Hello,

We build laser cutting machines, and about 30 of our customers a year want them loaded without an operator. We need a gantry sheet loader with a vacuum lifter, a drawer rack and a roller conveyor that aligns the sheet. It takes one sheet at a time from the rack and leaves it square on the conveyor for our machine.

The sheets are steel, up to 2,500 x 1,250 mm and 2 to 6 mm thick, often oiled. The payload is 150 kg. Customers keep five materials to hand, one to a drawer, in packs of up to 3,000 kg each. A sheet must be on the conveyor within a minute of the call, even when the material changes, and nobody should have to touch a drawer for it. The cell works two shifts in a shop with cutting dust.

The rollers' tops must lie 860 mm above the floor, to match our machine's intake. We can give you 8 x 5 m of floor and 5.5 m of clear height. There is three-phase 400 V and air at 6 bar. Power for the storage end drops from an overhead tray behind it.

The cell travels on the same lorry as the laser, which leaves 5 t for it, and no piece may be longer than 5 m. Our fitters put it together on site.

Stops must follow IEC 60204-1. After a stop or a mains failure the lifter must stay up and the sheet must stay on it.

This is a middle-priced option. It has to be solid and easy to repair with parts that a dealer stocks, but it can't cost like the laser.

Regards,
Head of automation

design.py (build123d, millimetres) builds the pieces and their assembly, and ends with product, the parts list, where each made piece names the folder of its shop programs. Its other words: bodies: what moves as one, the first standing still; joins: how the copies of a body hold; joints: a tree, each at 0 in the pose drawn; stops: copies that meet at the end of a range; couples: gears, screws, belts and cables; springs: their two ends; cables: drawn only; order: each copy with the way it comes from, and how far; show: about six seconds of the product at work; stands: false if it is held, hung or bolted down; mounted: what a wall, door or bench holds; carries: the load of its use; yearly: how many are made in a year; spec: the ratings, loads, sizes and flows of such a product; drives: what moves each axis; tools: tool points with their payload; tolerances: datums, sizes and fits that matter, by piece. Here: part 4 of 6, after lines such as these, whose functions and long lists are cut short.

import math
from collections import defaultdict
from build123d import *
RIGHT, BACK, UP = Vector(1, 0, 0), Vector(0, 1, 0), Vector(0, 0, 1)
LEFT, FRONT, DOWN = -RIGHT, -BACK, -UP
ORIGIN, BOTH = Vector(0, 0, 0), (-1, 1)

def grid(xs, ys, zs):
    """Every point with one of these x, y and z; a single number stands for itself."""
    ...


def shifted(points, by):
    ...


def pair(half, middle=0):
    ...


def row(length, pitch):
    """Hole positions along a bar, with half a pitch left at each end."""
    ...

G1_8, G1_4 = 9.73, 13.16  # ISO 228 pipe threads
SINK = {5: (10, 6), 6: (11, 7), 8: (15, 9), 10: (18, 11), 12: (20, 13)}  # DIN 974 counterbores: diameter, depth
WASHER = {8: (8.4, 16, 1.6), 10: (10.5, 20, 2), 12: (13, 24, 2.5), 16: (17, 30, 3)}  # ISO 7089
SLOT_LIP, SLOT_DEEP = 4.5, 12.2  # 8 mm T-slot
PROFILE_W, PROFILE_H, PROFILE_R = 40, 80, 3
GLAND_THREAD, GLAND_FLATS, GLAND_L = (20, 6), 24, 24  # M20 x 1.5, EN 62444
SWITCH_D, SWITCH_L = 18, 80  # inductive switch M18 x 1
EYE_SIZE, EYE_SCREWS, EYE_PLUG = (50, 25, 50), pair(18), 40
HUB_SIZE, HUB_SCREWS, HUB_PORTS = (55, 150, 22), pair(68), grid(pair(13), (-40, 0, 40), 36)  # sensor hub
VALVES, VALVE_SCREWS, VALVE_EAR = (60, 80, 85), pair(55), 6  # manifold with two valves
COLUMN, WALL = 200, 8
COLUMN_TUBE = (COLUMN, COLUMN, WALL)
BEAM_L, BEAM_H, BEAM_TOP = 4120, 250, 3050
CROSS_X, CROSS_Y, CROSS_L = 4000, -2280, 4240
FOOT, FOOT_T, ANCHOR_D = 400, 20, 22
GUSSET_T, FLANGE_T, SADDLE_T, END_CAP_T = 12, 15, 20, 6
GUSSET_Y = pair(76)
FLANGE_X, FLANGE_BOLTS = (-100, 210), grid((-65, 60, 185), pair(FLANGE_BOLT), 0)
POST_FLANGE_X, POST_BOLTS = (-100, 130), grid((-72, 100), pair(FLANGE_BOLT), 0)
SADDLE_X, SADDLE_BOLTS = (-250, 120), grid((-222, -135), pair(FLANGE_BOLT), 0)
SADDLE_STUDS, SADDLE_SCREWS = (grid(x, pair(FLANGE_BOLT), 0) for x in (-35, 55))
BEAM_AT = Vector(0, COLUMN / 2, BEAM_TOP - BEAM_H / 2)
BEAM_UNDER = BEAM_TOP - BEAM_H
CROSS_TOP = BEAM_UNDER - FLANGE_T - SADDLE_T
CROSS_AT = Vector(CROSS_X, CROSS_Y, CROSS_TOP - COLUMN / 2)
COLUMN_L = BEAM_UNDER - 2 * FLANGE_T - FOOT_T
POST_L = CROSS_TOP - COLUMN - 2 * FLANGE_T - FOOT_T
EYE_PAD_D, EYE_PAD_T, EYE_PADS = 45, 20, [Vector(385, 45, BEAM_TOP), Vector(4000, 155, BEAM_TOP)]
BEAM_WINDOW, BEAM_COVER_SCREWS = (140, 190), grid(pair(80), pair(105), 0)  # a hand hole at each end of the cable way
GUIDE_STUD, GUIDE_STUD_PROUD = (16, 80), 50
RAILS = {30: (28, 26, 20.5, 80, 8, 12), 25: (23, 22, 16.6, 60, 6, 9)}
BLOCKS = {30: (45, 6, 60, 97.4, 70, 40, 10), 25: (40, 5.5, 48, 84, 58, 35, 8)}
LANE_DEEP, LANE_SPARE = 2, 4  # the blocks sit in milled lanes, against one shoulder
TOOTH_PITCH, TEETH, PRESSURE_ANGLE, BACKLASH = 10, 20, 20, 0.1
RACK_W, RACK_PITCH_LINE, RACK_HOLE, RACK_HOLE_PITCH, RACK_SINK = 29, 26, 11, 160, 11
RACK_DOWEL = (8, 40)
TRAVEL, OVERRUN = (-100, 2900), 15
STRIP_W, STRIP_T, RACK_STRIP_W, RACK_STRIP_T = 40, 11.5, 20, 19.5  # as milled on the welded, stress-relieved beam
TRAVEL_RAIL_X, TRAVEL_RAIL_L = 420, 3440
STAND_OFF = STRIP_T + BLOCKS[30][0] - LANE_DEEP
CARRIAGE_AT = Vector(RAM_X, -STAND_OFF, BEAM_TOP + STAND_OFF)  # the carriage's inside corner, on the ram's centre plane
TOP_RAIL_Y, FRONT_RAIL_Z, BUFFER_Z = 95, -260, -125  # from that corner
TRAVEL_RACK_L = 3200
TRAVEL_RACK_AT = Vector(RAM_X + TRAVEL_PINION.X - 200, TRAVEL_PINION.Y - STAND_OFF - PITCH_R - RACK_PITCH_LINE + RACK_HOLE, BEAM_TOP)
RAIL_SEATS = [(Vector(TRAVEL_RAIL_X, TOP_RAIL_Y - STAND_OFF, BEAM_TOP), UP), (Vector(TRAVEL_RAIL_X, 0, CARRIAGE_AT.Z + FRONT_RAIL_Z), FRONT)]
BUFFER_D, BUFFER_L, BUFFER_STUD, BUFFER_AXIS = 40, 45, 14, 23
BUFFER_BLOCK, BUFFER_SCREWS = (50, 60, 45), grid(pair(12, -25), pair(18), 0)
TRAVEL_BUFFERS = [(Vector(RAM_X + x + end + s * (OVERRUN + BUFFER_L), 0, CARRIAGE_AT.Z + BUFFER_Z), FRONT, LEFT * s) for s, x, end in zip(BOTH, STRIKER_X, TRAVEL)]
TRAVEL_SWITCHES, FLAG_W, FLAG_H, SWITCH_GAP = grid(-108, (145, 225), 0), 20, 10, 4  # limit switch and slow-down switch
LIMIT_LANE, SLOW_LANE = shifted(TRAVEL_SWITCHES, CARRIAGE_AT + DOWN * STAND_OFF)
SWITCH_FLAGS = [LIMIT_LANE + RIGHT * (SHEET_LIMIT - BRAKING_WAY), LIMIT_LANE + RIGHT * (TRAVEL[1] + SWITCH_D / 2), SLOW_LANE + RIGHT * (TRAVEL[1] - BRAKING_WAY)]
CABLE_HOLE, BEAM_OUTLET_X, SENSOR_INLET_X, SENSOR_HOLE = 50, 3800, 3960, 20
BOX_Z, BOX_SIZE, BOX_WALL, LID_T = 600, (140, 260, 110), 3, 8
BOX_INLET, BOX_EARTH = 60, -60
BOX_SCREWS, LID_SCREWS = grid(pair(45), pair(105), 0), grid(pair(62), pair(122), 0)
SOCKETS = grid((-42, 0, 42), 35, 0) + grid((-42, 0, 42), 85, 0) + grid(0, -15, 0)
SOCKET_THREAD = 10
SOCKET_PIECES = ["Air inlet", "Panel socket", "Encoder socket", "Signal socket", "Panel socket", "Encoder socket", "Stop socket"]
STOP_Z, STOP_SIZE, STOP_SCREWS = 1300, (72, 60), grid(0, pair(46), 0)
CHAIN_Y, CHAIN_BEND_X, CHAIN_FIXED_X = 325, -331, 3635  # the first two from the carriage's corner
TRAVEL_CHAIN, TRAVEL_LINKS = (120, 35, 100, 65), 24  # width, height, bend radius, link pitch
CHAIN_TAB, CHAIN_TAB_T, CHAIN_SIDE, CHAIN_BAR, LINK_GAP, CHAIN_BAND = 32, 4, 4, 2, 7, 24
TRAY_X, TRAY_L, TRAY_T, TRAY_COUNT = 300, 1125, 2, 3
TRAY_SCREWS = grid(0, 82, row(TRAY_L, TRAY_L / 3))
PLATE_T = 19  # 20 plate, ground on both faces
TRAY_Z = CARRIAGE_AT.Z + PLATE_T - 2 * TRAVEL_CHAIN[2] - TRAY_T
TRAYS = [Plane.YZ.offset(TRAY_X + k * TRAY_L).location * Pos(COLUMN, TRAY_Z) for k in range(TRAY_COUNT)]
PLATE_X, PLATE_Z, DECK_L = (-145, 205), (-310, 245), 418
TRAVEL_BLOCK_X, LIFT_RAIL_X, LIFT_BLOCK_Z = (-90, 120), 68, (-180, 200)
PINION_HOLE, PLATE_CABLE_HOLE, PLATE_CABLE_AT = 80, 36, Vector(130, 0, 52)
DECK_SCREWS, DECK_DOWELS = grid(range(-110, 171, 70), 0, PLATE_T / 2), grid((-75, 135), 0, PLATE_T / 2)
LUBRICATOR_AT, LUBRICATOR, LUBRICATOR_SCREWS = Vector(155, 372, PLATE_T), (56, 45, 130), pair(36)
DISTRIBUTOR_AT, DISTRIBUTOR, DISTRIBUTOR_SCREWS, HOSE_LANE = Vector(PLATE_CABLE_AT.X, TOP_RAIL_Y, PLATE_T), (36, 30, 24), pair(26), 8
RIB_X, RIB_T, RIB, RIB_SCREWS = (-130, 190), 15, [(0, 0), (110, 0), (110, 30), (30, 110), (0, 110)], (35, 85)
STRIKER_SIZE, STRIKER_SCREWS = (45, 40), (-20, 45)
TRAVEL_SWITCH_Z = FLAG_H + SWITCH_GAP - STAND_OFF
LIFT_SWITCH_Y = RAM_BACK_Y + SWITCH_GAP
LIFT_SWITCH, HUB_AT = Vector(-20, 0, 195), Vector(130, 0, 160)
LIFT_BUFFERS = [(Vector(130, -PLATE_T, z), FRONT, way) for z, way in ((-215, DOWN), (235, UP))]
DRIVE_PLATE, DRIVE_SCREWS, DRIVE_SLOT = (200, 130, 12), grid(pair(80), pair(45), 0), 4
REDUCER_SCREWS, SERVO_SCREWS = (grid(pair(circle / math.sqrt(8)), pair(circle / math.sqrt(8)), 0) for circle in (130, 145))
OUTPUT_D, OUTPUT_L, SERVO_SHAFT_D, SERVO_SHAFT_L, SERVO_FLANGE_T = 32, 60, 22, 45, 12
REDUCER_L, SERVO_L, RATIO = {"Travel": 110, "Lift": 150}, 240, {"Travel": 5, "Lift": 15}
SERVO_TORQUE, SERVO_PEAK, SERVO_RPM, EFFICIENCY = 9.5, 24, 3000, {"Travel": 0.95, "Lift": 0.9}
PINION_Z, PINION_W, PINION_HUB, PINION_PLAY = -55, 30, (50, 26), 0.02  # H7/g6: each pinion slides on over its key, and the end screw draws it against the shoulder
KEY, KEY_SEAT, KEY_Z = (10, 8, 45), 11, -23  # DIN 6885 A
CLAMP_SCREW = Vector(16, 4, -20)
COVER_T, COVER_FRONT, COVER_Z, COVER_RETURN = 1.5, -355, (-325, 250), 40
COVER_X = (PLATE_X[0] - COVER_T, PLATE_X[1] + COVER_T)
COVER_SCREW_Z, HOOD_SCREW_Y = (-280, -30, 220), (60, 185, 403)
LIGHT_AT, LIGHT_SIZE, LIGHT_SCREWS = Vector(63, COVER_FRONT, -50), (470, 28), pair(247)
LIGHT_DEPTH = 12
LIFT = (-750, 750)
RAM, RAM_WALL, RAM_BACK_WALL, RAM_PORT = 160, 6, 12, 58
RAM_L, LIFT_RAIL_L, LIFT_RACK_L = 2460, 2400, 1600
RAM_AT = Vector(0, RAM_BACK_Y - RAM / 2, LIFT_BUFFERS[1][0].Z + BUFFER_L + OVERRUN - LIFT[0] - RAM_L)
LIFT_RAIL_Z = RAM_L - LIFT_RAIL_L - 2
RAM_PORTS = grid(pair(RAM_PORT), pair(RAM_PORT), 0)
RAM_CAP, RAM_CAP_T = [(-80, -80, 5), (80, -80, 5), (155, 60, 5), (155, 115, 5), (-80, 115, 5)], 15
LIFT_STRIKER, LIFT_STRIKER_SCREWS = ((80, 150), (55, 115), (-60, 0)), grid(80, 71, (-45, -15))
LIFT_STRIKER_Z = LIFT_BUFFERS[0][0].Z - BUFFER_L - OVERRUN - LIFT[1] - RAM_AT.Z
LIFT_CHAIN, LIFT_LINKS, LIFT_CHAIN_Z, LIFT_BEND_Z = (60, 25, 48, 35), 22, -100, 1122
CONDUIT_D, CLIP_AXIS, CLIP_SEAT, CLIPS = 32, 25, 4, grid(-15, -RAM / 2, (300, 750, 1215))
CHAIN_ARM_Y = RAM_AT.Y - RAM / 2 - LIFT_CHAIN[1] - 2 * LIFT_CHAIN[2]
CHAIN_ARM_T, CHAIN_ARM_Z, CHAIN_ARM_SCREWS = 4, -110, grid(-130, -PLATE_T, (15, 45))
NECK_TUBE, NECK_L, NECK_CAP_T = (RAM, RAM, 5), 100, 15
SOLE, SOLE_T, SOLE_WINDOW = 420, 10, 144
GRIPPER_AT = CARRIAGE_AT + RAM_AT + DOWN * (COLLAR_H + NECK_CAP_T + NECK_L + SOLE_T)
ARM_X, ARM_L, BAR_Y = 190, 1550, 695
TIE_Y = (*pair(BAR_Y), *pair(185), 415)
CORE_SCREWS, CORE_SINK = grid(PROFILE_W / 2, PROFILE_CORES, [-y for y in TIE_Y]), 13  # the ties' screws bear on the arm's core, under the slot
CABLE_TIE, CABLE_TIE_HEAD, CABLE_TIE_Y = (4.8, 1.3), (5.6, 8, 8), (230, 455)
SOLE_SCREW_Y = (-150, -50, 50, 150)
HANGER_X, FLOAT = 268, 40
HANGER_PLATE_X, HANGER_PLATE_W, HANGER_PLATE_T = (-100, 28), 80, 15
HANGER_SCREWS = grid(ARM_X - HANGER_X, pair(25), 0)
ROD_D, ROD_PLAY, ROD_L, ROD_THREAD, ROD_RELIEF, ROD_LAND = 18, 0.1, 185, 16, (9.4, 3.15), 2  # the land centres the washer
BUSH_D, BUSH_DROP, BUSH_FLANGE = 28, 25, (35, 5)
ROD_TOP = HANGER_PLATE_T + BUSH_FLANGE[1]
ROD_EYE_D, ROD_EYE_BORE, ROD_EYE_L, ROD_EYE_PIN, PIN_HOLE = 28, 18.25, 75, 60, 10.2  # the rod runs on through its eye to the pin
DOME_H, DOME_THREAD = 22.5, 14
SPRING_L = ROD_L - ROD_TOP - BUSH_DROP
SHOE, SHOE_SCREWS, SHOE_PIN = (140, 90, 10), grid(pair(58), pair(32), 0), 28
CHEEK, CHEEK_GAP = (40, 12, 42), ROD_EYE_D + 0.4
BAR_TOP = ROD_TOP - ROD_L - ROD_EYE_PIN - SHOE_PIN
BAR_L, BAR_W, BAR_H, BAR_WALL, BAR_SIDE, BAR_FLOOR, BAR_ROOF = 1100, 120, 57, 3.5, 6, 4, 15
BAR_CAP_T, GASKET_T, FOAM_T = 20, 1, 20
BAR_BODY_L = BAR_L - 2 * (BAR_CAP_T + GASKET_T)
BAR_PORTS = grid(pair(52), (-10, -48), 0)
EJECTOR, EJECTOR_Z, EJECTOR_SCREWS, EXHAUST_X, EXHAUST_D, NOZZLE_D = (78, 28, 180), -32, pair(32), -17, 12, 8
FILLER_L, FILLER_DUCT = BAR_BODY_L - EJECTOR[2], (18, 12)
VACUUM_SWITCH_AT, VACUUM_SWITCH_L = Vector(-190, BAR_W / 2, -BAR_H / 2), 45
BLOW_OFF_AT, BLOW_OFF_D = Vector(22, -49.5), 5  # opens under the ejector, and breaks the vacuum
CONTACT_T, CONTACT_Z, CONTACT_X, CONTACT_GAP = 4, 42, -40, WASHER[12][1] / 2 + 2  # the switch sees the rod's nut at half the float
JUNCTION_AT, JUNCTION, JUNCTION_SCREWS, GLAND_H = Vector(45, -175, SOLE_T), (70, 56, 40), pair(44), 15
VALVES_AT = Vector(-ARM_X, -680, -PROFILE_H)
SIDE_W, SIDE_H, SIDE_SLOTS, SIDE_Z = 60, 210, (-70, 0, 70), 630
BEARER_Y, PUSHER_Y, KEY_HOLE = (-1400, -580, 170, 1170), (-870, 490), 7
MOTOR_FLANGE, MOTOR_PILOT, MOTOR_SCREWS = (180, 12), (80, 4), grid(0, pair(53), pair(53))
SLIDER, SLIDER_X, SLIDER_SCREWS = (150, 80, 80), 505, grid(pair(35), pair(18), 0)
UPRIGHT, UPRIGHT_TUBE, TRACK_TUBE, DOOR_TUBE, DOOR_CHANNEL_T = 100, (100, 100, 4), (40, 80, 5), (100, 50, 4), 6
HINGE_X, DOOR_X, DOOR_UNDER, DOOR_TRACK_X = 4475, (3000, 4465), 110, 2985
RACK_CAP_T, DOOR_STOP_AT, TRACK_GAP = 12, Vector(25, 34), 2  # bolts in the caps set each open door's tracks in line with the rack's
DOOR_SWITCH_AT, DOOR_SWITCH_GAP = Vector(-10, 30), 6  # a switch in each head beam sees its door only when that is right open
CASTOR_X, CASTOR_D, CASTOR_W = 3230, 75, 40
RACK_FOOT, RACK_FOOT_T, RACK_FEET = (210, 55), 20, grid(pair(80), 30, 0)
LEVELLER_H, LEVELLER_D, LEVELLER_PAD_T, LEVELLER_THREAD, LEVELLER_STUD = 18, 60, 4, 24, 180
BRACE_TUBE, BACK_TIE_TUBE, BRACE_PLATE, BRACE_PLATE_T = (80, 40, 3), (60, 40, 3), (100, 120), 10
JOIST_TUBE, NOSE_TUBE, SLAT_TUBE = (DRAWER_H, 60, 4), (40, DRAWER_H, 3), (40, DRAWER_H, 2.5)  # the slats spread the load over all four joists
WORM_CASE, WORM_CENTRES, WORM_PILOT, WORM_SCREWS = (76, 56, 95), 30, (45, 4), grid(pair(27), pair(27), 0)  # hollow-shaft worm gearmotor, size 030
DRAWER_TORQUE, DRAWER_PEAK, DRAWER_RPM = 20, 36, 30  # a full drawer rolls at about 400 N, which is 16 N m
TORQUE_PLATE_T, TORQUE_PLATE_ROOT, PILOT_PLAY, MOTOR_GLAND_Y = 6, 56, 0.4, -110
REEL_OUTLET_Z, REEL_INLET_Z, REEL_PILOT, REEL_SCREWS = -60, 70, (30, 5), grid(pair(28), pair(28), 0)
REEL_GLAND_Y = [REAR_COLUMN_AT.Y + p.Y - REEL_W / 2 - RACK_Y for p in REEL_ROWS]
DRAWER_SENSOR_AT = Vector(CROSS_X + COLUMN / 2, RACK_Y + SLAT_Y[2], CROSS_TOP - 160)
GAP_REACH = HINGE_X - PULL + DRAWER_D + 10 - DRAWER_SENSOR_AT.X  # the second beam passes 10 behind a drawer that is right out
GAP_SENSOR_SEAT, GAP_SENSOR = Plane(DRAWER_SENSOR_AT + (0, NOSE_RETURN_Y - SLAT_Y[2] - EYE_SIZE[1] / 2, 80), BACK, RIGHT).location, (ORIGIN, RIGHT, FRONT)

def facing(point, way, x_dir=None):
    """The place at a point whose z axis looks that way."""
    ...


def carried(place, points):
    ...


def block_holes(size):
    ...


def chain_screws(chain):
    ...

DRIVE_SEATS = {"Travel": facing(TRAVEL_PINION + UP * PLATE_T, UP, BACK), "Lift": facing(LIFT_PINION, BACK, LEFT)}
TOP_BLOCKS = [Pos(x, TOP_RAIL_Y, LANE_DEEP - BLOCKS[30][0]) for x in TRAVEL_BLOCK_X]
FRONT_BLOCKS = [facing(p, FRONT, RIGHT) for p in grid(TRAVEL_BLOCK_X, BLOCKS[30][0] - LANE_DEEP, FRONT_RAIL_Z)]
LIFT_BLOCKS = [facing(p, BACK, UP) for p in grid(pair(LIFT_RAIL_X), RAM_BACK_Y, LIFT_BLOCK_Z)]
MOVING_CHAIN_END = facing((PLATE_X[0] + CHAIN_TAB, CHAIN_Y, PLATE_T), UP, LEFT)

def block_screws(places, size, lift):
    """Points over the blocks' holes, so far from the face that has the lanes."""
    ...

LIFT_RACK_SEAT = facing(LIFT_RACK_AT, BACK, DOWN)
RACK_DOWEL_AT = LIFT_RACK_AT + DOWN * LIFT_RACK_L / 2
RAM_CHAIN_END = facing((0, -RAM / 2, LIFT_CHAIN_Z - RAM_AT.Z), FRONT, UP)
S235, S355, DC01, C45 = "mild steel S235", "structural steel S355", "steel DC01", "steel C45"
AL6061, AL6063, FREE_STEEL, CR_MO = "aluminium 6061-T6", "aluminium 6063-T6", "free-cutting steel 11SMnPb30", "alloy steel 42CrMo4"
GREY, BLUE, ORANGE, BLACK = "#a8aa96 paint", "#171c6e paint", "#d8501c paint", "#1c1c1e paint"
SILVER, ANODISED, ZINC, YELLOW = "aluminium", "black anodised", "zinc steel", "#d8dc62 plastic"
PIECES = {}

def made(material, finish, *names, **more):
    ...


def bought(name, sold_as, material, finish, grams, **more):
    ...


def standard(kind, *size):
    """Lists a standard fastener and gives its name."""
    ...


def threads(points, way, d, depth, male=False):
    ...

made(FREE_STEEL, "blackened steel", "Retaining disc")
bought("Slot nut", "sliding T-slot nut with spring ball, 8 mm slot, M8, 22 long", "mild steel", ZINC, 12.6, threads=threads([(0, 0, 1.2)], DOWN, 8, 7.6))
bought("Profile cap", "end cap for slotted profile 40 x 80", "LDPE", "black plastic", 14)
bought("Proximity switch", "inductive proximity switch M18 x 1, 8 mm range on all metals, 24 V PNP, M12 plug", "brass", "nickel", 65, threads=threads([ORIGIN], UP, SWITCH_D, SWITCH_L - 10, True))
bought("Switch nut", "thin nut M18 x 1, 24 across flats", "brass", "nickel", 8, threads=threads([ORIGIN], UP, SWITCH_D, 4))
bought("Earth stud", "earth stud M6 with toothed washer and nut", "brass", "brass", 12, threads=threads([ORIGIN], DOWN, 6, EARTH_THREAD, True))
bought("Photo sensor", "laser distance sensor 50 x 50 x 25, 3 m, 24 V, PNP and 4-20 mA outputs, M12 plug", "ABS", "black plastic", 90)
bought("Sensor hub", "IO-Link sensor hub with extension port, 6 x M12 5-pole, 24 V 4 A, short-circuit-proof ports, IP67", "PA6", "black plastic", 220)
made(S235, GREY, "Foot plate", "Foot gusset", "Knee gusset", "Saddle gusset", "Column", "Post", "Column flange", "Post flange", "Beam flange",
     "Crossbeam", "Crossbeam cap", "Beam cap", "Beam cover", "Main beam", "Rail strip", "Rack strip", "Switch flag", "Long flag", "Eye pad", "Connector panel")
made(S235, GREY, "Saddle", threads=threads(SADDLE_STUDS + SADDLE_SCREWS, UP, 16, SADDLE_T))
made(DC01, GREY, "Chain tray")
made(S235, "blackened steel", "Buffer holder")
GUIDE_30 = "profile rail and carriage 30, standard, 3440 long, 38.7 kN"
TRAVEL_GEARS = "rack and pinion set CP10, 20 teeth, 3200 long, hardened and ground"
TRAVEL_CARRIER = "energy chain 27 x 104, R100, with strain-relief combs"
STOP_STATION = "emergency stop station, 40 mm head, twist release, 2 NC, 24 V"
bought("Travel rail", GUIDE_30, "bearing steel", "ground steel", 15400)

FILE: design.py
bought("Travel block", GUIDE_30, "bearing steel", "ground steel", 880, threads=threads(block_holes(30), DOWN, 8, BLOCKS[30][6]))
bought("Travel rack", TRAVEL_GEARS, C45, "ground steel", 18200)
bought("Eye bolt", "eye bolt DIN580 M16, 700 kg, steel C15E, zinc-plated", "forged steel C15E", ZINC, 273, threads=threads([ORIGIN], DOWN, 16, 27, True))
bought("Buffer", "polyurethane stop buffer 40 x 45, stud M8", "polyurethane", "#b8b030 plastic", 75, threads=threads([ORIGIN], DOWN, 8, BUFFER_STUD, True))
bought("Travel chain head", TRAVEL_CARRIER, "PA6-GF30", "black plastic", 95)
bought("Travel chain loop", TRAVEL_CARRIER, "PA6-GF30", "black plastic", 1965)
bought("Travel chain tail", TRAVEL_CARRIER, "PA6-GF30", "black plastic", 1600)
bought("Large grommet", "open grommet for a 50 mm hole in an 8 mm wall", "rubber", "black rubber", 5)
bought("Small grommet", "open grommet for a 20 mm hole in an 8 mm wall", "rubber", "black rubber", 2)
bought("Connector box", "die-cast enclosure 140 x 260 x 110", "aluminium", GREY, 1100, threads=threads(shifted(LID_SCREWS, UP * BOX_SIZE[2]), DOWN, 6, 12))
for piece, kind, grams in (("Panel socket", "M23 power socket, 8-pole, 630 V 30 A", 60), ("Encoder socket", "M17 signal socket, 12-pole, 60 V 3 A", 50),
                           ("Stop socket", "M16 signal socket, 8-pole, 60 V 5 A", 50), ("Signal socket", "M12 signal socket, 5-pole, 60 V 4 A", 45)):
    bought(piece, f"keyed {kind}, panel thread M20 x 1.5", "brass", "nickel", grams, threads=threads([ORIGIN], DOWN, 20, SOCKET_THREAD, True))
bought("Air inlet", "bulkhead push-in union, 12 mm tube, M20 x 1.5, 10 bar", "brass", "nickel", 55, threads=threads([ORIGIN], DOWN, 20, SOCKET_THREAD, True))
bought("Emergency stop box", STOP_STATION, "PC", "yellow plastic", 170)
bought("Emergency stop button", STOP_STATION, "PA6", "red plastic", 25)

made(S235, "blackened steel", "Carriage plate", threads=threads([LIFT_SWITCH], FRONT, SWITCH_D, PLATE_T))
made(S235, "blackened steel", "Carriage deck", threads=threads(TRAVEL_SWITCHES, UP, SWITCH_D, PLATE_T))
made(S235, "blackened steel", "Carriage rib", "Travel striker", "Drive plate", "Chain arm")
made(DC01, GREY, "Front cover", "Front cover side", "Front cover top", "Rear cover", "Rear cover left", "Rear cover right")
made(AL6063, SILVER, "Ram")
made(AL6061, SILVER, "Lift striker")
made(S235, GREY, "Ram cap")
GUIDE_25 = "profile rail and carriage 25, standard, 2400 long, 26.5 kN"
LIFT_GEARS = "rack and pinion set CP10, 20 teeth, 1600 long, hardened and ground"
LIFT_CARRIER = "energy chain 17 x 44, R48, with strain-relief combs"
SERVO = f"AC servo motor 130 flange, 400 V 3 kW, {SERVO_TORQUE} N m, {SERVO_RPM} rpm, multi-turn absolute encoder, spring brake 24 V 20 N m"
bought("Lift rail", GUIDE_25, "bearing steel", "ground steel", 7700)
bought("Lift block", GUIDE_25, "bearing steel", "ground steel", 510, threads=threads(block_holes(25), DOWN, 6, BLOCKS[25][6]))
bought("Lift rack", LIFT_GEARS, C45, "ground steel", 9100)
bought("Travel pinion", TRAVEL_GEARS, "case-hardening steel 16MnCr5", "ground steel", 750)
bought("Lift pinion", LIFT_GEARS, "case-hardening steel 16MnCr5", "ground steel", 750)
bought("Parallel key", "parallel key DIN6885 A 10 x 8 x 45, steel C45", C45, "bright steel", 27)
for axis, reducer_grams in (("Travel", 5600), ("Lift", 6700)):
    reducer = f"planetary reducer size 115, {RATIO[axis]}:1, 330 N m, sealed, taper roller output bearings"
    bought(f"{axis} servo", SERVO, "aluminium", BLACK, 10400)
    bought(f"{axis} servo rotor", SERVO, "steel", "bright steel", 3400)
    bought(f"{axis} reducer", reducer, "steel", SILVER, reducer_grams,
           threads=threads(REDUCER_SCREWS, UP, 8, 16) + threads(shifted(SERVO_SCREWS, UP * REDUCER_L[axis]), DOWN, 8, 16))
    bought(f"{axis} reducer output", reducer, "steel", "bright steel", 2400, threads=threads([(0, 0, -OUTPUT_L)], UP, 8, 24))
    bought(f"{axis} reducer input", reducer, "steel", "bright steel", 450, threads=threads([CLAMP_SCREW + FRONT * 5], FRONT, 5, 14))
bought("Lift chain end", LIFT_CARRIER, "PA6-GF30", "black plastic", 380)
bought("Lift chain loop", LIFT_CARRIER, "PA6-GF30", "black plastic", 750)
bought("Lubricator", "automatic lubricator, 125 cm3, spring-driven, two outlets for 4 mm tube", "PA6", "#d8d4c0 plastic", 420)
bought("Air distributor", "push-in distributor, one 12 mm and two 8 mm tubes, 10 bar", "PBT-GF30", "black plastic", 35)
bought("Plate grommet", "open grommet for a 36 mm hole in a 19 mm wall", "rubber", "black rubber", 6)
bought("Conduit clip", "snap clip for 32 mm corrugated conduit", "PA6", "black plastic", 11)
bought("Status light", "LED status light bar 470 x 28, green, 24 V 5 W", "PC", "#0c6b48 plastic", 240, threads=threads(grid(LIGHT_SCREWS, 0, 0), DOWN, 5, LIGHT_DEPTH))

made(AL6061, SILVER, "Ram collar", "Hanger shoe")
made(S235, GREY, "Neck cap", "Neck", "Neck gusset", "Sole plate")
made(AL6063, SILVER, "Gripper arm", "Gripper tie", "Vacuum bar", "Stop sleeve")
made(AL6061, ANODISED, "Hanger plate", "Blind cap", "Inlet cap")
made("phosphor bronze", "bronze", "Hanger bush")
made(CR_MO, "chrome", "Hanger rod", threads=threads([UP * ROD_THREAD], DOWN, 12, ROD_THREAD - ROD_RELIEF[1] - ROD_LAND, True))
made(FREE_STEEL, ZINC, "Hanger eye")
made("stainless steel 304", "stainless steel", "Hanger spring")
made(S235, ZINC, "Contact bracket", threads=threads([(CONTACT_X, CONTACT_Z, HANGER_PLATE_W / 2)], LEFT, SWITCH_D, CONTACT_T))
made("foam", "black foam", "Foam pad", "Bar filler")
made("rubber NBR", "black rubber", "Cap gasket")
bought("Ejector", "three-stage vacuum ejector with check valve, 6 bar, 600 l/min, -75 kPa", "acetal", "black plastic", 480, threads=threads(grid(EJECTOR_SCREWS, 0, 0), DOWN, 5, 18))
bought("Hose fitting", "push-in pneumatic fitting G1/4, 10 mm tube, straight, 10 bar", "brass", "nickel", 29, threads=threads([ORIGIN], DOWN, G1_4, 7, True))
bought("Blow fitting", "push-in pneumatic fitting G1/8, 8 mm tube, straight, 10 bar", "brass", "nickel", 17, threads=threads([ORIGIN], DOWN, G1_8, 6, True))
bought("Cable tie", "hose strap with ratchet head, nylon, 4.8 wide, 300 long, 220 N", "PA6", "black plastic", 2)
bought("Locking dome nut", "self-locking dome nut DIN 986 M12", "steel", ZINC, 28, threads=threads([ORIGIN], UP, 12, DOME_THREAD))
bought("Vacuum switch", "vacuum switch G1/8, 0 to -100 kPa, 24 V PNP, M8 plug", "stainless steel", "stainless steel", 40, threads=threads([ORIGIN], DOWN, G1_8, 6, True))
bought("Junction box", "junction box 70 x 56 x 40 with IO-Link extension hub, six M8 4-pole sockets, conduit gland and air unions, 24 V", "aluminium", SILVER, 210)
bought("Vacuum valves", "manifold with two twin 2/2 solenoid valves, G1/4, 24 V DC 3 W; suction open and blow-off shut at rest", "aluminium", SILVER, 620)

made(AL6063, SILVER, "Conveyor side", "End member", "Bearer", "Fence", "Fence post")
made(DC01, GREY, "Apron")
made(DC01, BLACK, "Guard band", "Guard floor")
made(S235, GREY, "Leg", "Inner leg", "Leg foot plate", "Leg head", "Leg tie", "Motor plate")
made(C45, "blackened steel", "Motor pulley")
made(AL6061, SILVER, "Stop arm", "Pusher arm")
made(S235, ZINC, "Idle stub", "Long stub", "Roller tube", "Sensor stand", "Sensor arm")
made(S235, "#c4c6c6 paint", "Idler rail", "Tension plate")
made("PVC", "#6e706c plastic", "Roller sleeve")  # hard, so that the pushers slide a full load across it
made(AL6061, ANODISED, "Roller bracket", "Stop post", "Pusher post")
made("PA6", YELLOW, "Side stop")
GEARMOTOR = "worm gear motor, size 063, 15:1, three-phase induction, long output flange, 400 V 0.75 kW, 93 rpm, 64 N m"
BELT_IDLER = "flanged idler pulley 50 x 22 for flat belts, two sealed ball bearings, for an M10 screw"
RODLESS = "rodless air cylinder 40 x 600, guided, magnetic piston, 750 N at 6 bar"
bought("Gearmotor", GEARMOTOR, "aluminium", "#3c4046 paint", 16000, threads=threads(MOTOR_SCREWS, LEFT, 10, MOTOR_FLANGE[1]))
bought("Gearmotor shaft", GEARMOTOR, "steel", "bright steel", 630)
bought("Pulley key", "parallel key DIN6885 A 8 x 7 x 32", C45, "bright steel", 13)
bought("Drive belt", "flat belt 20 x 1.5, polyester core, rubber on both faces, 7540 long, spliced in place", "rubber NBR", "#0c3c3c rubber", 270)
bought("Belt idler", BELT_IDLER, "aluminium", SILVER, 150)
bought("Belt idler hub", BELT_IDLER, "steel", "bright steel", 58)
PIECES["Roller bearing inner"] = PIECES["Roller bearing outer"] = {"bought": "BEARING 6004"}
bought("Corner bracket", "die-cast corner bracket 40 x 40 for slot 8", "aluminium", SILVER, 50)
bought("Pusher cylinder", RODLESS, "aluminium", SILVER, 5600)
bought("Pusher slider", RODLESS, "aluminium", SILVER, 1250, threads=threads(shifted(SLIDER_SCREWS, UP * SLIDER[2]), DOWN, 8, 12))
bought("Pusher valves", "manifold with two 5/3 solenoid valves, vented at rest, and a one-way supply throttle in each of the four lines, G1/8, 24 V DC 3 W", "aluminium", SILVER, 620)
bought("Conveyor plug box", "surface housing with keyed 16-pole socket, 500 V 16 A, and 8 mm air coupling", "aluminium", GREY, 480)

made(S235, BLUE, "Rack upright", "Rack beam", "Rack beam cap", "Brace seat", "Top seat", "Track stop",
     "Door stile", "Door upright", "Door head", "Door sill", "Castor sleeve", "Latch lug", "Back tie", "Back upright")
made(S235, BLUE, "Head beam cap", threads=threads([DOOR_SWITCH_AT + DOWN * RACK_CAP_T / 2], UP, SWITCH_D, RACK_CAP_T))
made(S235, BLUE, "Tie plate", threads=threads([DOOR_SWITCH_AT + DOWN * BRACE_PLATE_T / 2], UP, GLAND_THREAD[0], BRACE_PLATE_T))
made(S355, BLUE, "Hinge lug", "Rack track", "Door track", "Foot block")
made(S355, BLUE, "Rack foot", threads=threads(RACK_FEET, UP, LEVELLER_THREAD, RACK_FOOT_T))
made("wear-resistant steel 400 HB", BLUE, "Rack runner", "Door runner")
made(S235, ORANGE, "Brace plate", "Long brace", "Short brace", "Top rib", "Tube cap", "Top pad", "Panel lug", "Sheet tab", "Pack locator", "Torque plate")
made(DC01, "#aab0b4 paint", "Base panel")
made(S355, ORANGE, "Drawer joist", "Middle joist", "Drawer nose", "Nose return", "Drawer side", "Drawer slat", "Front stub axle", "Rear stub axle")
made(S355, ORANGE, "Drawer back", threads=threads(grid(JOIST_TUBE[1] / 2, REEL_GLAND_Y, 0), LEFT, GLAND_THREAD[0], JOIST_TUBE[2])
     + threads([(-JOIST_TUBE[1] / 2, MOTOR_GLAND_Y, 0)], RIGHT, GLAND_THREAD[0], JOIST_TUBE[2]))
made(C45, "bright steel", "Axle")
made(C45, "blackened steel", "Drawer wheel", "Driven wheel")  # treads induction-hardened to 50 HRC
made(C45, ZINC, "Hinge pin")
CASTOR = "heavy-duty fixed stem castor 75 x 40, solid steel wheel, M16 x 75, brake, 800 kg rolling, 1600 kg standing"
WHEEL_BEARING = "double-row angular contact ball bearing 3007-2RS, 35 x 62 x 20"
WORM_DRIVE = f"worm gear motor size 030, 60:1, self-locking, 48 V DC 120 W, {DRAWER_RPM} rpm, {DRAWER_TORQUE} N m, with encoder, 16 mm hexagon hollow shaft"
bought("Levelling foot", "steel machine levelling foot M24 x 180, class 8.8, base 60, 4000 kg", "steel", ZINC, 870, threads=threads([UP * LEVELLER_H], UP, LEVELLER_THREAD, LEVELLER_STUD, True))
bought("Castor fork", CASTOR, "steel", ZINC, 950, threads=threads([UP * (DOOR_UNDER - CASTOR_D / 2)], UP, 16, DOOR_TUBE[1] + 25, True))
bought("Castor wheel", CASTOR, "steel", "bright steel", 1000)
bought("Tube plug", "ribbed plug for tube 80 x 40 x 3", "LDPE", "black plastic", 22)
bought("Latch pin", "quick-release locking pin 10 mm, 30 grip, T handle, stainless", "stainless steel 304", "stainless steel", 41)
bought("Door switch", "fail-safe inductive switch M18 x 1, range 8 mm, two safety outputs, PL d, 24 V, M12 plug", "brass", "nickel", 65, threads=threads([ORIGIN], UP, SWITCH_D, SWITCH_L - 10, True))
bought("Wheel bearing inner", WHEEL_BEARING, "bearing steel 100Cr6", "bright steel", 90)
bought("Wheel bearing outer", WHEEL_BEARING, "bearing steel 100Cr6", "bright steel", 150)
bought("Drawer gearmotor", WORM_DRIVE, "aluminium", BLACK, 3400, threads=threads(shifted(WORM_SCREWS, UP * WORM_CASE[1] / 2), DOWN, 6, 12))
bought("Drawer gearmotor hub", WORM_DRIVE, "steel", "bright steel", 340)
bought("Cable gland", "brass cable gland M20 x 1.5, for cables of 6 to 12 mm, with strain relief", "brass", "nickel", 60, threads=threads([ORIGIN], DOWN, *GLAND_THREAD, True))
bought("Blanking plug", "blanking plug M20 x 1.5, hexagon head", "PA6", "black plastic", 4, threads=threads([ORIGIN], DOWN, *GLAND_THREAD, True))
bought("Sheet", "steel sheet 2500 x 1250 x 2", "galvanised steel DX51D", ZINC, 49000, prop=True)

made(S235, GREY, "Rear column", "Rear column cap", "Reel arm", "Stay lug")
PIECES["Rack stay lug"] = {**PIECES["Stay lug"], "finish": BLUE}
bought("Cable reel", "enclosed spring cable reel 200, slip ring 7 x 10 A, 3 m of cable 3 x 1 + 4 x 0.25 mm2, pull 15 N", "steel", BLACK, 3800, threads=threads(REEL_SCREWS, UP, 8, 14))
bought("Drawer controller", "six-channel DC motor controller, 48 V 8 A, encoder inputs, current limit, two safe enable inputs with 24 V supply, CANopen, IP65", "aluminium", BLACK, 1600)
bought("Drawer socket", "keyed 7/8 inch socket, 5-pole, 60 V 9 A, panel thread M20 x 1.5", "brass", "nickel", 58, threads=threads([ORIGIN], DOWN, 20, SOCKET_THREAD, True))


# ---- Places, joins and order of assembly
# Screws on the beam, carriage, ram, gripper and drawers, and all set screws, go in with medium thread lock, which has no join of its own
# Ribbed plugs and profile caps are drawn as they sit, squeezed to the size of their holes
PLACES, BODIES = defaultdict(list), defaultdict(list, frame=[])
JOINS, JOINTS, STOPS, COUPLES, SPRINGS, CABLES = [], [], [], [], [], []


class Unit:
    """Pieces that are put together in order; places and directions are in the unit's own frame."""

    def __init__(self, body="frame", at=Location()):
        self.body, self.at, self.steps = body, at, []

    def aside(self, at=Location(), body=None):
        return Unit(body or self.body, self.at * at)

    def point(self, point):
        return (self.at * Location(Vector(point))).position

    def way(self, way):
        return [round(v, 6) for v in self.point(way) - self.at.position]

    def place(self, piece, places, body=None):
        names = []
        for place in places:
            PLACES[piece].append(self.at * (place if isinstance(place, Location) else Location(Vector(place))))
            names.append(f"{piece}-{len(PLACES[piece])}")
        BODIES[body or self.body] += names
        return names

    def step(self, names, way=UP, travel=100):
        self.steps.append({"put": names, "from": self.way(way), "travel": travel} if self.steps else {"put": names})
        return names

    def put(self, piece, places=(ORIGIN,), way=UP, travel=100, body=None):
        return self.step(self.place(piece, places, body), way, travel)

    def weld(self, piece, places, onto, way=UP, travel=100):
        names = self.put(piece, places, way, travel)
        join(names, onto, "weld")
        return names

    def fasten(self, points, way, kind, *size):
        """Screws, nuts or washers that seat at these points and face that way."""
        return self.put(standard(kind, *size), [facing(p, way) for p in points], way, size[-1] + 40)

    def slot_nuts(self, points, way, along, travel):
        """Nuts in the slot under these points of a profile's face."""
        return self.put("Slot nut", [facing(p - way * SLOT_LIP, way, along) for p in points], along, travel)

    def take(self, name, unit, way=UP, travel=100):
        first = not self.steps
        self.steps.append({"group": name, "steps": unit.steps})
        self.steps.append({"put": ["@" + name]} if first else {"put": ["@" + name], "from": self.way(way), "travel": travel})

    def lift_in(self, name, unit, *path):
        self.steps += [{"group": name, "steps": unit.steps}, {"put": ["@" + name], "path": path}]

    def joint(self, name, kind, on, at, axis, **more):
        JOINTS.append({"name": name, "type": kind, "on": on, "moves": more.pop("moves", name), "at": self.point(at), "axis": self.way(axis), **more})

    def run(self, corners, radius, body):
        """A cable's way through these corners, each rounded."""
        corners = [(*c, radius) for c in corners]
        points = [self.point(c[:3]) for c in corners]
        ways = [(b - a).normalized() for a, b in zip(points, points[1:])]
        spots = [(points[0], ways[0])]
        for corner, point, before, after in zip(corners[1:], points[1:], ways, ways[1:]):
            reach = corner[3] * math.tan(math.radians(before.get_angle(after)) / 2)
            spots += [(point - before * reach, before), (point + after * reach, after)]
        spots.append((points[-1], ways[-1]))
        return [[body, p, way] for k, (p, way) in enumerate(spots) if k == 0 or (p - spots[k - 1][0]).length > 1]


def join(these, those, how):
    JOINS.extend([a, b, how] for a in these for b in those)


def copies(piece, shape):
    return [place * shape for place in PLACES[piece]]


def every(piece):
    return [f"{piece}-{k + 1}" for k in range(len(PLACES[piece]))]


def upright(point, way):
    """The place of a gusset that stands on edge and reaches that way."""
    return facing(point, Vector(way).cross(UP), way)


def column_weldment(cell, at, piece, length, cap, section=COLUMN_TUBE):
    unit = cell.aside(at)
    foot = unit.put("Foot plate")
    shaft = unit.weld(piece, [(0, 0, FOOT_T)], foot)
    corners = grid(*[pair(side / 2 - 2 * WALL) for side in section[:2]], FOOT_T)
    ways = [(tip - corner).normalized() for tip, corner in zip(grid(pair(FOOT / 2), pair(FOOT / 2), FOOT_T), corners)]
    unit.weld("Foot gusset", [upright(corner + way * 2 * WALL, way) for corner, way in zip(corners, ways)], foot + shaft, UP, length)
    top = unit.weld(cap, [(0, 0, FOOT_T + length)], shaft)
    return unit, shaft + top


def bolt_flanges(unit, points, grip):
    """M16 bolts down through two flanges; the points lie on the upper face."""
    unit.fasten(points, UP, "Bolt", 16, grip + 25)
    unit.fasten(shifted(points, DOWN * grip), DOWN, "Washer", 16)
    unit.fasten(shifted(points, DOWN * (grip + WASHER[16][2])), DOWN, "Nut", 16)


def fit_buffer(unit, seat):
    place, (_, way, aim) = facing(*seat), seat
    unit.put("Buffer holder", [place], way)
    unit.fasten(carried(place, shifted(BUFFER_SCREWS, UP * (BUFFER_BLOCK[2] - SINK[8][1]))), way, "Cap screw", 8, 50)
    unit.put("Buffer", [place * facing((0, 0, BUFFER_AXIS), RIGHT)], aim, 30)


def fit_rail(unit, piece, size, length, place, way):
    _, height, _, pitch, screw, sink = RAILS[size]
    unit.put(piece, [place], way)
    unit.fasten(carried(place, grid(row(length, pitch), 0, height - sink)), way, "Cap screw", screw, size)


def fit_rack(unit, piece, length, place, way):
    unit.put(piece, [place], way)
    unit.fasten(carried(place, grid(row(length, RACK_HOLE_PITCH), 0, RACK_W - RACK_SINK)), way, "Cap screw", 8, 30)


def fit_emergency_stop(unit, at, way, across):
    seat = facing(at, way, across)
    unit.step(unit.place("Emergency stop box", [seat]) + unit.place("Emergency stop button", [seat * Pos(0, 0, STOP_SIZE[1])]), way)
    unit.fasten(carried(seat, shifted(STOP_SCREWS, UP * BOX_WALL)), way, "Button screw", 8, 14)

def erect_gantry(cell):
    column_at, saddle_at = Vector(COLUMN / 2, COLUMN / 2, 0), Vector(CROSS_X, COLUMN / 2, CROSS_TOP)
    column, head = column_weldment(cell, Pos(column_at), "Column", COLUMN_L, "Column flange")
    column.weld("Knee gusset", [upright(p, RIGHT) for p in grid(COLUMN / 2, GUSSET_Y, FOOT_T + COLUMN_L)], head, RIGHT, 150)
    cell.take("column", column)
    posts = [Pos(CROSS_X, CROSS_Y + CROSS_L / 2 + s * (CROSS_L - COLUMN) / 2) * Rot(0, 0, -90 * s) for s in BOTH]
    for name, at in zip(("near post", "far post"), posts):
        cell.take(name, column_weldment(cell, at, "Post", POST_L, "Post flange")[0])

    cross = cell.aside()
    beam = cross.put("Crossbeam", [CROSS_AT])
    for s in BOTH:
        end = Vector(CROSS_X, CROSS_Y + CROSS_L / 2 + s * (CROSS_L / 2 - END_CAP_T), CROSS_TOP - COLUMN / 2)
        cross.weld("Crossbeam cap", [facing(end, BACK * s)], beam, BACK * s)
    cross.weld("Post flange", [at * Pos(0, 0, CROSS_TOP - COLUMN - FLANGE_T) for at in posts], beam, DOWN)
    saddle = cross.weld("Saddle", [saddle_at], beam)
    cross.weld("Saddle gusset", [upright(saddle_at + p, LEFT) for p in grid(-COLUMN / 2, GUSSET_Y, 0)], beam + saddle, LEFT, 200)
    cell.take("crossbeam", cross)
    bolt_flanges(cell, [p + UP * (CROSS_TOP - COLUMN) for at in posts for p in carried(at, POST_BOLTS)], 2 * FLANGE_T)

    main = cell.aside()
    beam = main.put("Main beam", [BEAM_AT])
    ends = [(facing(BEAM_AT + RIGHT * x, way, BACK), way) for x, way in ((2 * END_CAP_T, LEFT), (BEAM_L - 2 * END_CAP_T, RIGHT))]
    for end, way in ends:
        main.weld("Beam cap", [end], beam, way)
    main.weld("Column flange", [column_at + UP * (BEAM_UNDER - FLANGE_T)], beam, DOWN)
    main.weld("Beam flange", [saddle_at + UP * SADDLE_T], beam, DOWN)
    for seat, way in RAIL_SEATS:
        main.weld("Rail strip", [facing(seat, way, RIGHT)], beam, way)  # stitch welds
    main.weld("Rack strip", [TRAVEL_RACK_AT], beam)
    main.weld("Eye pad", EYE_PADS, beam)
    main.weld("Switch flag", SWITCH_FLAGS, beam)
    main.weld("Long flag", [SLOW_LANE + RIGHT * TRAVEL[0]], beam)
    main.put("Large grommet", [facing(column_at + UP * BEAM_UNDER, DOWN)], DOWN)
    main.put("Eye bolt", shifted(EYE_PADS, UP * EYE_PAD_T))
    fit_rack(main, "Travel rack", TRAVEL_RACK_L, Pos(TRAVEL_RACK_AT + UP * RACK_STRIP_T), UP)
    for seat in TRAVEL_BUFFERS:
        fit_buffer(main, seat)
    for tray in TRAYS:
        main.put("Chain tray", [tray], BACK)
        main.fasten(carried(tray, shifted(TRAY_SCREWS, RIGHT * TRAY_T)), BACK, "Button screw", 6, 12)
    studs, screws = (shifted(points, saddle_at + UP * (SADDLE_T + FLANGE_T)) for points in (SADDLE_STUDS, SADDLE_SCREWS))
    cell.fasten(shifted(studs, UP * GUIDE_STUD_PROUD), UP, "Stud", *GUIDE_STUD)  # they guide the beam as the crane lowers it
    cell.take("main beam", main)
    bolt_flanges(cell, shifted(FLANGE_BOLTS, column_at + UP * BEAM_UNDER), 2 * FLANGE_T)
    bolt_flanges(cell, shifted(SADDLE_BOLTS, saddle_at + UP * (SADDLE_T + FLANGE_T)), SADDLE_T + FLANGE_T)
    cell.fasten(studs + screws, UP, "Washer", 16)
    cell.fasten(shifted(studs, UP * WASHER[16][2]), UP, "Nut", 16)
    cell.fasten(shifted(screws, UP * WASHER[16][2]), UP, "Bolt", 16, 35)
    # The rails lie square to each other, so each one's milled seat is the other's side datum: they are tightened as the carriage is run along.
    for seat, way in RAIL_SEATS:
        fit_rail(cell, "Travel rail", 30, TRAVEL_RAIL_L, facing(seat + way * STRIP_T, way, RIGHT), way)

    cell.put("Large grommet", [facing((x, COLUMN, z), BACK) for x, z in ((COLUMN / 2, BOX_Z + BOX_INLET), (BEAM_OUTLET_X, BEAM_AT.Z))], BACK)
    cell.put("Small grommet", [facing((x, COLUMN, z), BACK) for x, z in ((COLUMN / 2, STOP_Z), (SENSOR_INLET_X, BEAM_AT.Z))], BACK)
    box = facing((COLUMN / 2, COLUMN, BOX_Z), BACK, LEFT)
    cell.put("Connector box", [box], BACK)
    cell.fasten(carried(box, shifted(BOX_SCREWS, UP * BOX_WALL)), BACK, "Button screw", 6, 12)
    cell.put("Earth stud", [box * Pos(0, BOX_EARTH)], BACK, 150)
    cell.put("Connector panel", [box * Pos(0, 0, BOX_SIZE[2])], BACK)
    face = box * Pos(0, 0, BOX_SIZE[2] + LID_T)
    for piece, p in zip(SOCKET_PIECES, SOCKETS):
        cell.put(piece, [face * Pos(p)], BACK)
    cell.fasten(carried(face, LID_SCREWS), BACK, "Button screw", 6, 18)
    fit_emergency_stop(cell, Vector(COLUMN / 2, COLUMN, STOP_Z), BACK, LEFT)
    cell.put("Photo sensor", [facing(DRAWER_SENSOR_AT, RIGHT, FRONT)], RIGHT)
    cell.fasten(shifted(grid(EYE_SIZE[1], EYE_SCREWS, 0), DRAWER_SENSOR_AT), RIGHT, "Cap screw", 5, 35)
    crossbeam = cell.aside(GAP_SENSOR_SEAT)
    crossbeam.steps = cell.steps
    fit_sensor(crossbeam, GAP_SENSOR, "Sensor arm", GAP_REACH)
    # The cables are drawn in by their bare ends, from the chain toward the panel, and led round both corners through the hand holes.
    for end, way in ends:
        cell.put("Beam cover", [end * Pos(0, 0, END_CAP_T)], way)
        cell.fasten(carried(end, shifted(BEAM_COVER_SCREWS, UP * 2 * END_CAP_T)), way, "Countersunk screw", 6, 16)


def fit_drive(carriage, axis, way, sense):
    """Servo, reducer and pinion on their slotted plate; sense is the way the pinion turns as the axis advances."""
    name, seat, thickness = axis.lower(), DRIVE_SEATS[axis], DRIVE_PLATE[2]
    gear, rotor, servo_at = f"{name} pinion", f"{name} rotor", [UP * (thickness + REDUCER_L[axis])]
    drive = carriage.aside(seat)
    hub = drive.place(f"{axis} reducer input", servo_at, rotor)
    output = drive.place(f"{axis} reducer output", [UP * thickness], gear)
    drive.step(drive.place(f"{axis} reducer", [UP * thickness]) + output + hub)
    drive.put("Drive plate", way=DOWN)
    drive.fasten(REDUCER_SCREWS, DOWN, "Countersunk screw", 8, 25)
    drive.put("Parallel key", [facing((KEY_SEAT, 0, KEY_Z), RIGHT, UP)], RIGHT, body=gear)
    drive.put(f"{axis} pinion", [UP * PINION_Z], DOWN, body=gear)
    drive.put("Retaining disc", [UP * PINION_Z], DOWN, body=gear)
    drive.put(standard("Countersunk screw", 8, 25), [facing(UP * PINION_Z, DOWN)], DOWN, body=gear)
    shaft = drive.place(f"{axis} servo rotor", servo_at, rotor)
    drive.step(drive.place(f"{axis} servo", servo_at) + shaft)
    drive.put(standard("Cap screw", 5, 16), [facing(CLAMP_SCREW + servo_at[0], BACK)], BACK, body=rotor)
    join(hub, shaft, "clamp")
    drive.fasten(shifted(SERVO_SCREWS, servo_at[0] + UP * SERVO_FLANGE_T), UP, "Cap screw", 8, 25)
    carriage.take(f"{name} drive", drive, way, 450)
    carriage.fasten(carried(seat, shifted(DRIVE_SCREWS, UP * thickness)), way, "Washer", 10)
    carriage.fasten(carried(seat, shifted(DRIVE_SCREWS, UP * (thickness + WASHER[10][2]))), way, "Cap screw", 10, 30)
    drive.joint(gear, "hinge", "carriage", ORIGIN, UP)
    drive.joint(rotor, "hinge", "carriage", servo_at[0], UP)
    COUPLES.append({"follows": gear, "drive": name, "ratio": sense * 360 / (TEETH * TOOTH_PITCH), "between": [f"{axis} pinion-1", f"{axis} rack-1"], "unit": True})
    COUPLES.append({"follows": rotor, "drive": gear, "ratio": RATIO[axis], "between": hub + output, "unit": True})


def fit_chain_end(unit, piece, chain, place, way, length=12):
    unit.put(piece, [place], way, 40)
    unit.fasten(carried(place, shifted(chain_screws(chain), UP * CHAIN_TAB_T)), way, "Button screw", 6, length)


def erect_carriage(cell):
    carriage = cell.aside(Pos(CARRIAGE_AT), "carriage")
    carriage.steps = cell.steps
    carriage.joint("travel", "slide", "frame", ORIGIN, RIGHT, moves="carriage", range=TRAVEL)
    for front in FRONT_BLOCKS[::-1]:
        carriage.put("Travel block", [front], LEFT, 1000)
    for top in TOP_BLOCKS:
        carriage.put("Travel block", [top], RIGHT, 3600)

    angle = carriage.aside()
    deck = angle.put("Carriage deck")
    join(angle.put(standard("Dowel", 6, 24), [facing(p + BACK * 12, FRONT) for p in DECK_DOWELS], FRONT), deck, "press")
    angle.put("Carriage plate", way=FRONT)
    angle.fasten(shifted(DECK_SCREWS, FRONT * (PLATE_T - SINK[10][1])), FRONT, "Cap screw", 10, 25)
    angle.put("Carriage rib", [upright(p, BACK) for p in grid(RIB_X, 0, PLATE_T)], UP, 250)
    angle.fasten(grid(RIB_X, SINK[8][1] - PLATE_T, [PLATE_T + z for z in RIB_SCREWS]), FRONT, "Cap screw", 8, 25)
    angle.fasten(grid(RIB_X, RIB_SCREWS, SINK[8][1] + LANE_DEEP), DOWN, "Cap screw", 8, 25)
    angle.put("Travel striker", [UP * BUFFER_Z], DOWN, 250)
    angle.fasten(grid(STRIKER_SCREWS, SINK[10][1] - PLATE_T, BUFFER_Z), FRONT, "Cap screw", 10, 25)
    angle.put("Lift block", LIFT_BLOCKS, FRONT)
    angle.fasten(block_screws(LIFT_BLOCKS, 25, PLATE_T - SINK[6][1]), BACK, "Cap screw", 6, 16)
    angle.put("Proximity switch", [facing(LIFT_SWITCH + BACK * LIFT_SWITCH_Y, BACK)], BACK, 450)
    angle.put("Switch nut", [facing(LIFT_SWITCH, BACK)], BACK, 450)
    angle.put("Plate grommet", [facing(PLATE_CABLE_AT, BACK)], FRONT)
    angle.put("Sensor hub", [facing(HUB_AT, BACK, LEFT)], BACK, 450)
    angle.fasten(shifted(grid(0, HUB_SIZE[2], HUB_SCREWS), HUB_AT), BACK, "Cap screw", 5, 35)
    carriage.take("carriage", angle, UP, 400)
    carriage.fasten(block_screws(TOP_BLOCKS, 30, PLATE_T - SINK[8][1]), UP, "Cap screw", 8, 16)
    carriage.fasten(block_screws(FRONT_BLOCKS, 30, PLATE_T - SINK[8][1]), FRONT, "Cap screw", 8, 16)
    for seat in LIFT_BUFFERS:
        fit_buffer(carriage, seat)

    ram = carriage.aside(Pos(RAM_AT), "ram")
    ram.joint("lift", "slide", "carriage", (0, RAM / 2, -RAM_AT.Z), UP, moves="ram", range=LIFT)
    profile = ram.put("Ram")
    for x in pair(LIFT_RAIL_X):
        fit_rail(ram, "Lift rail", 25, LIFT_RAIL_L, facing((x, RAM / 2, LIFT_RAIL_Z), BACK, UP), BACK)
    fit_rack(ram, "Lift rack", LIFT_RACK_L, LIFT_RACK_SEAT, BACK)
    join(ram.put(standard("Dowel", *RACK_DOWEL), [facing(RACK_DOWEL_AT + BACK * RACK_W, FRONT)], BACK), profile, "press")  # takes the rack's thrust
    fit_chain_end(ram, "Lift chain end", LIFT_CHAIN, RAM_CHAIN_END, FRONT)
    ram.put("Conduit clip", [facing(p, FRONT, RIGHT) for p in CLIPS], FRONT)
    ram.fasten(shifted(CLIPS, FRONT * CLIP_SEAT), FRONT, "Button screw", 6, 12)
    carriage.take("ram", ram, DOWN, 1400)  # from below, since the roof is too low to let it in from above
    ram.steps = cell.steps
    ram.put("Lift striker", [UP * LIFT_STRIKER_Z], RIGHT)
    ram.fasten(shifted(LIFT_STRIKER_SCREWS, Vector(LIFT_STRIKER[0][1] - RAM / 2 - 18, 0, LIFT_STRIKER_Z)), RIGHT, "Cap screw", 10, 70)
    fit_drive(carriage, "Lift", BACK, -1)
    ram.put("Ram cap", [UP * RAM_L])  # the ram hangs by these ports until the lift's brake holds it
    ram.fasten(shifted(RAM_PORTS, UP * (RAM_L + RAM_CAP_T)), UP, "Cap screw", 12, 40)
    fit_drive(carriage, "Travel", UP, -1)
    carriage.put("Proximity switch", shifted(TRAVEL_SWITCHES, UP * TRAVEL_SWITCH_Z), UP, 300)
    carriage.put("Switch nut", shifted(TRAVEL_SWITCHES, UP * PLATE_T), UP, 300)
    carriage.put("Lubricator", [LUBRICATOR_AT], UP, 400)
    carriage.fasten(shifted(grid(LUBRICATOR_SCREWS, 0, BOX_WALL), LUBRICATOR_AT), UP, "Button screw", 6, 12)
    carriage.put("Air distributor", [DISTRIBUTOR_AT], UP, 400)
    carriage.fasten(shifted(grid(DISTRIBUTOR_SCREWS, 0, BOX_WALL), DISTRIBUTOR_AT), UP, "Button screw", 6, 12)

    fixed_end = facing((CHAIN_FIXED_X, CHAIN_Y - STAND_OFF, TRAY_Z + TRAY_T), UP, LEFT)
    fit_chain_end(cell, "Travel chain tail", TRAVEL_CHAIN, fixed_end, UP, 16)
    cell.fasten(carried(fixed_end, shifted(chain_screws(TRAVEL_CHAIN), DOWN * TRAY_T)), DOWN, "Lock nut", 6)
    arm = carriage.aside()
    arm.put("Chain arm", [UP * CHAIN_ARM_Z])
    fixed_end = facing((0, CHAIN_ARM_Y, LIFT_CHAIN_Z), BACK, UP)
    fit_chain_end(arm, "Lift chain end", LIFT_CHAIN, fixed_end, BACK, 16)
    arm.fasten(carried(fixed_end, shifted(chain_screws(LIFT_CHAIN), DOWN * CHAIN_ARM_T)), FRONT, "Lock nut", 6)
    carriage.take("chain arm", arm, FRONT, 300)
    carriage.fasten(shifted(CHAIN_ARM_SCREWS, Vector(0, -CHAIN_ARM_T, CHAIN_ARM_Z)), FRONT, "Cap screw", 8, 20)
    bend_at = Vector(CHAIN_BEND_X, CHAIN_Y, PLATE_T + TRAVEL_CHAIN[1] / 2 - TRAVEL_CHAIN[2])
    carriage.put("Travel chain loop", [facing(bend_at, UP, LEFT)], LEFT, 2300, "travel chain")
    cell.steps.append({"put": carriage.place("Travel chain head", [MOVING_CHAIN_END]), "path": [RIGHT * 15, UP * 400]})
    carriage.fasten(carried(MOVING_CHAIN_END, shifted(chain_screws(TRAVEL_CHAIN), UP * CHAIN_TAB_T)), UP, "Button screw", 6, 16)
    carriage.joint("travel chain", "slide", "frame", bend_at, RIGHT, range=[v / 2 for v in TRAVEL])
    bend_at = Vector(0, (CHAIN_ARM_Y + RAM_AT.Y - RAM / 2) / 2, LIFT_BEND_Z)
    carriage.put("Lift chain loop", [facing(bend_at, FRONT, UP)], UP, 800, "lift chain")
    carriage.joint("lift chain", "slide", "carriage", bend_at, UP, range=[v / 2 for v in LIFT])
    COUPLES.extend({"follows": f"{axis} chain", "drive": axis, "ratio": 0.5, "cable": True} for axis in ("travel", "lift"))

    front = carriage.aside()
    shell = front.put("Front cover", [UP * COVER_Z[0]])
    shell = shell + front.weld("Front cover side", [facing(RIGHT * PLATE_X[1], RIGHT, BACK)], shell, RIGHT)
    front.weld("Front cover top", [UP * (COVER_Z[1] - COVER_T)], shell)
    front.put("Status light", [facing(LIGHT_AT + BACK * COVER_T, FRONT, UP)], BACK, 400)
    front.fasten(shifted(grid(0, 0, LIGHT_SCREWS), LIGHT_AT), FRONT, "Button screw", 5, 12)
    carriage.take("front cover", front, FRONT, 400)
    rear = carriage.aside()
    shell = rear.put("Rear cover", [facing(RIGHT * PLATE_X[0], RIGHT, BACK)])
    rear.weld("Rear cover left", [facing(RIGHT * COVER_X[0], RIGHT, BACK)], shell, LEFT)
    rear.weld("Rear cover right", [facing(RIGHT * PLATE_X[1], RIGHT, BACK)], shell, RIGHT)
    carriage.take("rear cover", rear, UP, 1200)
    for x, way in zip(COVER_X, (LEFT, RIGHT)):
        carriage.fasten(grid(x, -PLATE_T / 2, COVER_SCREW_Z) + grid(x, HOOD_SCREW_Y, PLATE_T / 2), way, "Button screw", 5, 10)


def build_bar(gripper, name, y):
    """A vacuum bar with its two hanger rods."""
    bar = gripper.aside(Pos(0, y, BAR_TOP), name)
    body = bar.put("Vacuum bar")
    for x in pair(HANGER_X):
        bar.slot_nuts(shifted(SHOE_SCREWS, RIGHT * x), UP, RIGHT, BAR_L)
    bar.put("Bar filler", [RIGHT * (BAR_BODY_L / 2 - FILLER_L)], RIGHT, BAR_L)
    for piece, way in (("Inlet cap", LEFT), ("Blind cap", RIGHT)):
        end = facing(way * BAR_BODY_L / 2, way, UP.cross(way))
        seat = GASKET_T + BAR_CAP_T - SINK[5][1]
        cap = bar.aside(end)
        cap.put(piece, [UP * GASKET_T])
        cap.put("Cap gasket", way=DOWN)
        if way == LEFT:
            cap.put("Ejector", [BACK * EJECTOR_Z], DOWN)
            cap.fasten(grid(EJECTOR_SCREWS, EJECTOR_Z, seat), UP, "Cap screw", 5, 30)
            cap.put("Hose fitting", [facing(UP * (GASKET_T + BAR_CAP_T / 2), BACK, RIGHT)], BACK)
            cap.put("Blow fitting", [facing((BLOW_OFF_AT.X, 0, GASKET_T + BAR_CAP_T / 2), BACK, RIGHT)], BACK)
        bar.take(f"{name} {piece.lower()}", cap, way, 250)
        bar.fasten(carried(end, shifted(BAR_PORTS, UP * seat)), way, "Cap screw", 5, 30)
    join(bar.put("Foam pad", [DOWN * (BAR_H + FOAM_T)], DOWN), body, "glue")
    bar.put("Vacuum switch", [facing(VACUUM_SWITCH_AT, BACK)], BACK)
    shoes = grid(pair(HANGER_X), 0, 0)
    eyes, cheek = shifted(shoes, UP * (SHOE_PIN + ROD_EYE_PIN)), CHEEK_GAP / 2 + CHEEK[1]
    bar.put("Hanger shoe", shoes)
    bar.fasten([p + s + UP * SHOE[2] for s in shoes for p in SHOE_SCREWS], UP, "Cap screw", 8, 20)
    bar.put("Hanger eye", eyes)
    bar.put("Hanger rod", shifted(eyes, UP * ROD_L))
    bar.fasten(shifted(shoes, (0, -cheek, SHOE_PIN)), FRONT, "Cap screw", 10, 70)
    bar.fasten(shifted(shoes, (0, cheek, SHOE_PIN)), BACK, "Lock nut", 10)
    sleeves = bar.put("Stop sleeve", eyes, UP, 250)
    for spring, eye in zip(bar.put("Hanger spring", eyes, UP, 250), eyes):
        SPRINGS.append({"copy": spring, "from": [name, bar.point(eye)], "to": ["ram", bar.point(eye + UP * SPRING_L)]})
    return bar, sleeves


def erect_gripper(cell):
    gripper = cell.aside(Pos(GRIPPER_AT), "ram")
    hangers = [Pos(s * HANGER_X, y) * Rot(0, 0, 90 - 90 * s) for y in pair(BAR_Y) for s in BOTH]
    sole_screws = grid(pair(ARM_X), SOLE_SCREW_Y, 0)
    valve_screws = shifted(grid(0, VALVE_SCREWS, 0), VALVES_AT)
    gripper.put("Gripper tie", [facing(p, RIGHT, BACK) for p in grid(0, TIE_Y, -PROFILE_H / 2)])
    arms = []
    for s in BOTH:
        arms += gripper.put("Gripper arm", [facing((s * ARM_X, 0, -PROFILE_H / 2), FRONT, RIGHT * s)], RIGHT * s)
        gripper.fasten(grid(s * (ARM_X + PROFILE_W / 2 - CORE_SINK), TIE_Y, pair(PROFILE_W / 2, -PROFILE_H / 2)), RIGHT * s, "Cap screw", 8, 45)
    gripper.slot_nuts(sole_screws + [p for h in hangers for p in carried(h, HANGER_SCREWS)], UP, BACK, ARM_L)
    gripper.slot_nuts(valve_screws, DOWN, FRONT, 200)
    for s in BOTH:
        caps = gripper.put("Profile cap", [facing(p, BACK * s, RIGHT) for p in grid(pair(ARM_X), s * ARM_L / 2, -PROFILE_H / 2)], BACK * s)
        JOINS.extend([cap, arm, "press"] for cap, arm in zip(caps, arms))
    plates = gripper.put("Hanger plate", hangers)
    bushes = gripper.put("Hanger bush", [h * facing(DOWN * BUSH_DROP, DOWN) for h in hangers])
    JOINS.extend([bush, plate, "press"] for bush, plate in zip(bushes, plates))
    gripper.put("Contact bracket", [h * facing((0, HANGER_PLATE_W / 2, HANGER_PLATE_T), FRONT, RIGHT) for h in hangers[::2]])
    gripper.fasten([p + UP * (HANGER_PLATE_T + CONTACT_T) for h in hangers[::2] for p in carried(h, HANGER_SCREWS)], UP, "Cap screw", 8, 30)
    gripper.fasten([p + UP * HANGER_PLATE_T for h in hangers[1::2] for p in carried(h, HANGER_SCREWS)], UP, "Cap screw", 8, 25)
    gripper.put("Proximity switch", [h * facing((-CONTACT_GAP, 0, HANGER_PLATE_T + CONTACT_Z), LEFT) for h in hangers[::2]], RIGHT)
    gripper.put("Switch nut", [h * facing((CONTACT_X - CONTACT_T, 0, HANGER_PLATE_T + CONTACT_Z), LEFT) for h in hangers[::2]], RIGHT)
    gripper.put("Vacuum valves", [facing(VALVES_AT, DOWN, RIGHT)], DOWN)
    gripper.fasten(shifted(valve_screws, DOWN * VALVE_EAR), DOWN, "Button screw", 8, 16)

    foot = gripper.aside()
    sole = foot.put("Sole plate")
    neck = foot.weld("Neck", [UP * SOLE_T], sole)
    corner = (RAM / 2 - 2 * NECK_TUBE[2]) * math.sqrt(2) + 2 * NECK_TUBE[2]
    foot.weld("Neck gusset", [upright(w.normalized() * corner + UP * SOLE_T, w) for w in grid(BOTH, BOTH, 0)], sole + neck)
    foot.weld("Neck cap", [UP * (SOLE_T + NECK_L)], neck)
    gripper.take("ram foot", foot)
    gripper.fasten(shifted(sole_screws, UP * SOLE_T), UP, "Cap screw", 8, 20)
    gripper.put("Junction box", [JUNCTION_AT])
    gripper.fasten(shifted(grid(JUNCTION_SCREWS, 0, BOX_WALL), JUNCTION_AT), UP, "Button screw", 6, 12)
    gripper.put("Ram collar", [UP * (SOLE_T + NECK_L + NECK_CAP_T)])
    ties = gripper.place("Cable tie", [facing(p, FRONT, RIGHT) for p in grid(-ARM_X, CABLE_TIE_Y, 0)])
    gripper.steps.append({"put": ties, "in_place": "tied"})
    join(ties, arms[:1], "tie")

    for name, y, bush in zip(("near bar", "far bar"), pair(BAR_Y), bushes[::2]):
        bar, sleeves = build_bar(gripper, name, y)
        gripper.take(name, bar, DOWN, 250)
        washers = bar.aside(Pos(0, 0, ROD_TOP - BAR_TOP))
        washers.steps = gripper.steps
        hung_by = washers.fasten(grid(pair(HANGER_X), 0, 0), UP, "Washer", 12)
        washers.put("Locking dome nut", grid(pair(HANGER_X), 0, WASHER[12][2]))
        gripper.joint(name, "slide", "ram", (-HANGER_X, y, 0), UP, range=[0, FLOAT])
        STOPS.append({"joint": name, "at": 0, "between": [hung_by[0], bush]})
        STOPS.append({"joint": name, "at": FLOAT, "between": [sleeves[0], bush]})
    cell.take("gripper", gripper, DOWN, 300)
    gripper.steps = cell.steps
    gripper.fasten(shifted(RAM_PORTS, UP * (SOLE_T + NECK_L)), DOWN, "Cap screw", 12, 90)


PUSHER_VALVES_AT, PLUG_BOX_AT = grid((200, -200), BEARER_Y[1] - PROFILE_W / 2, SIDE_Z + SIDE_SLOTS[0] + PROFILE_W / 2)
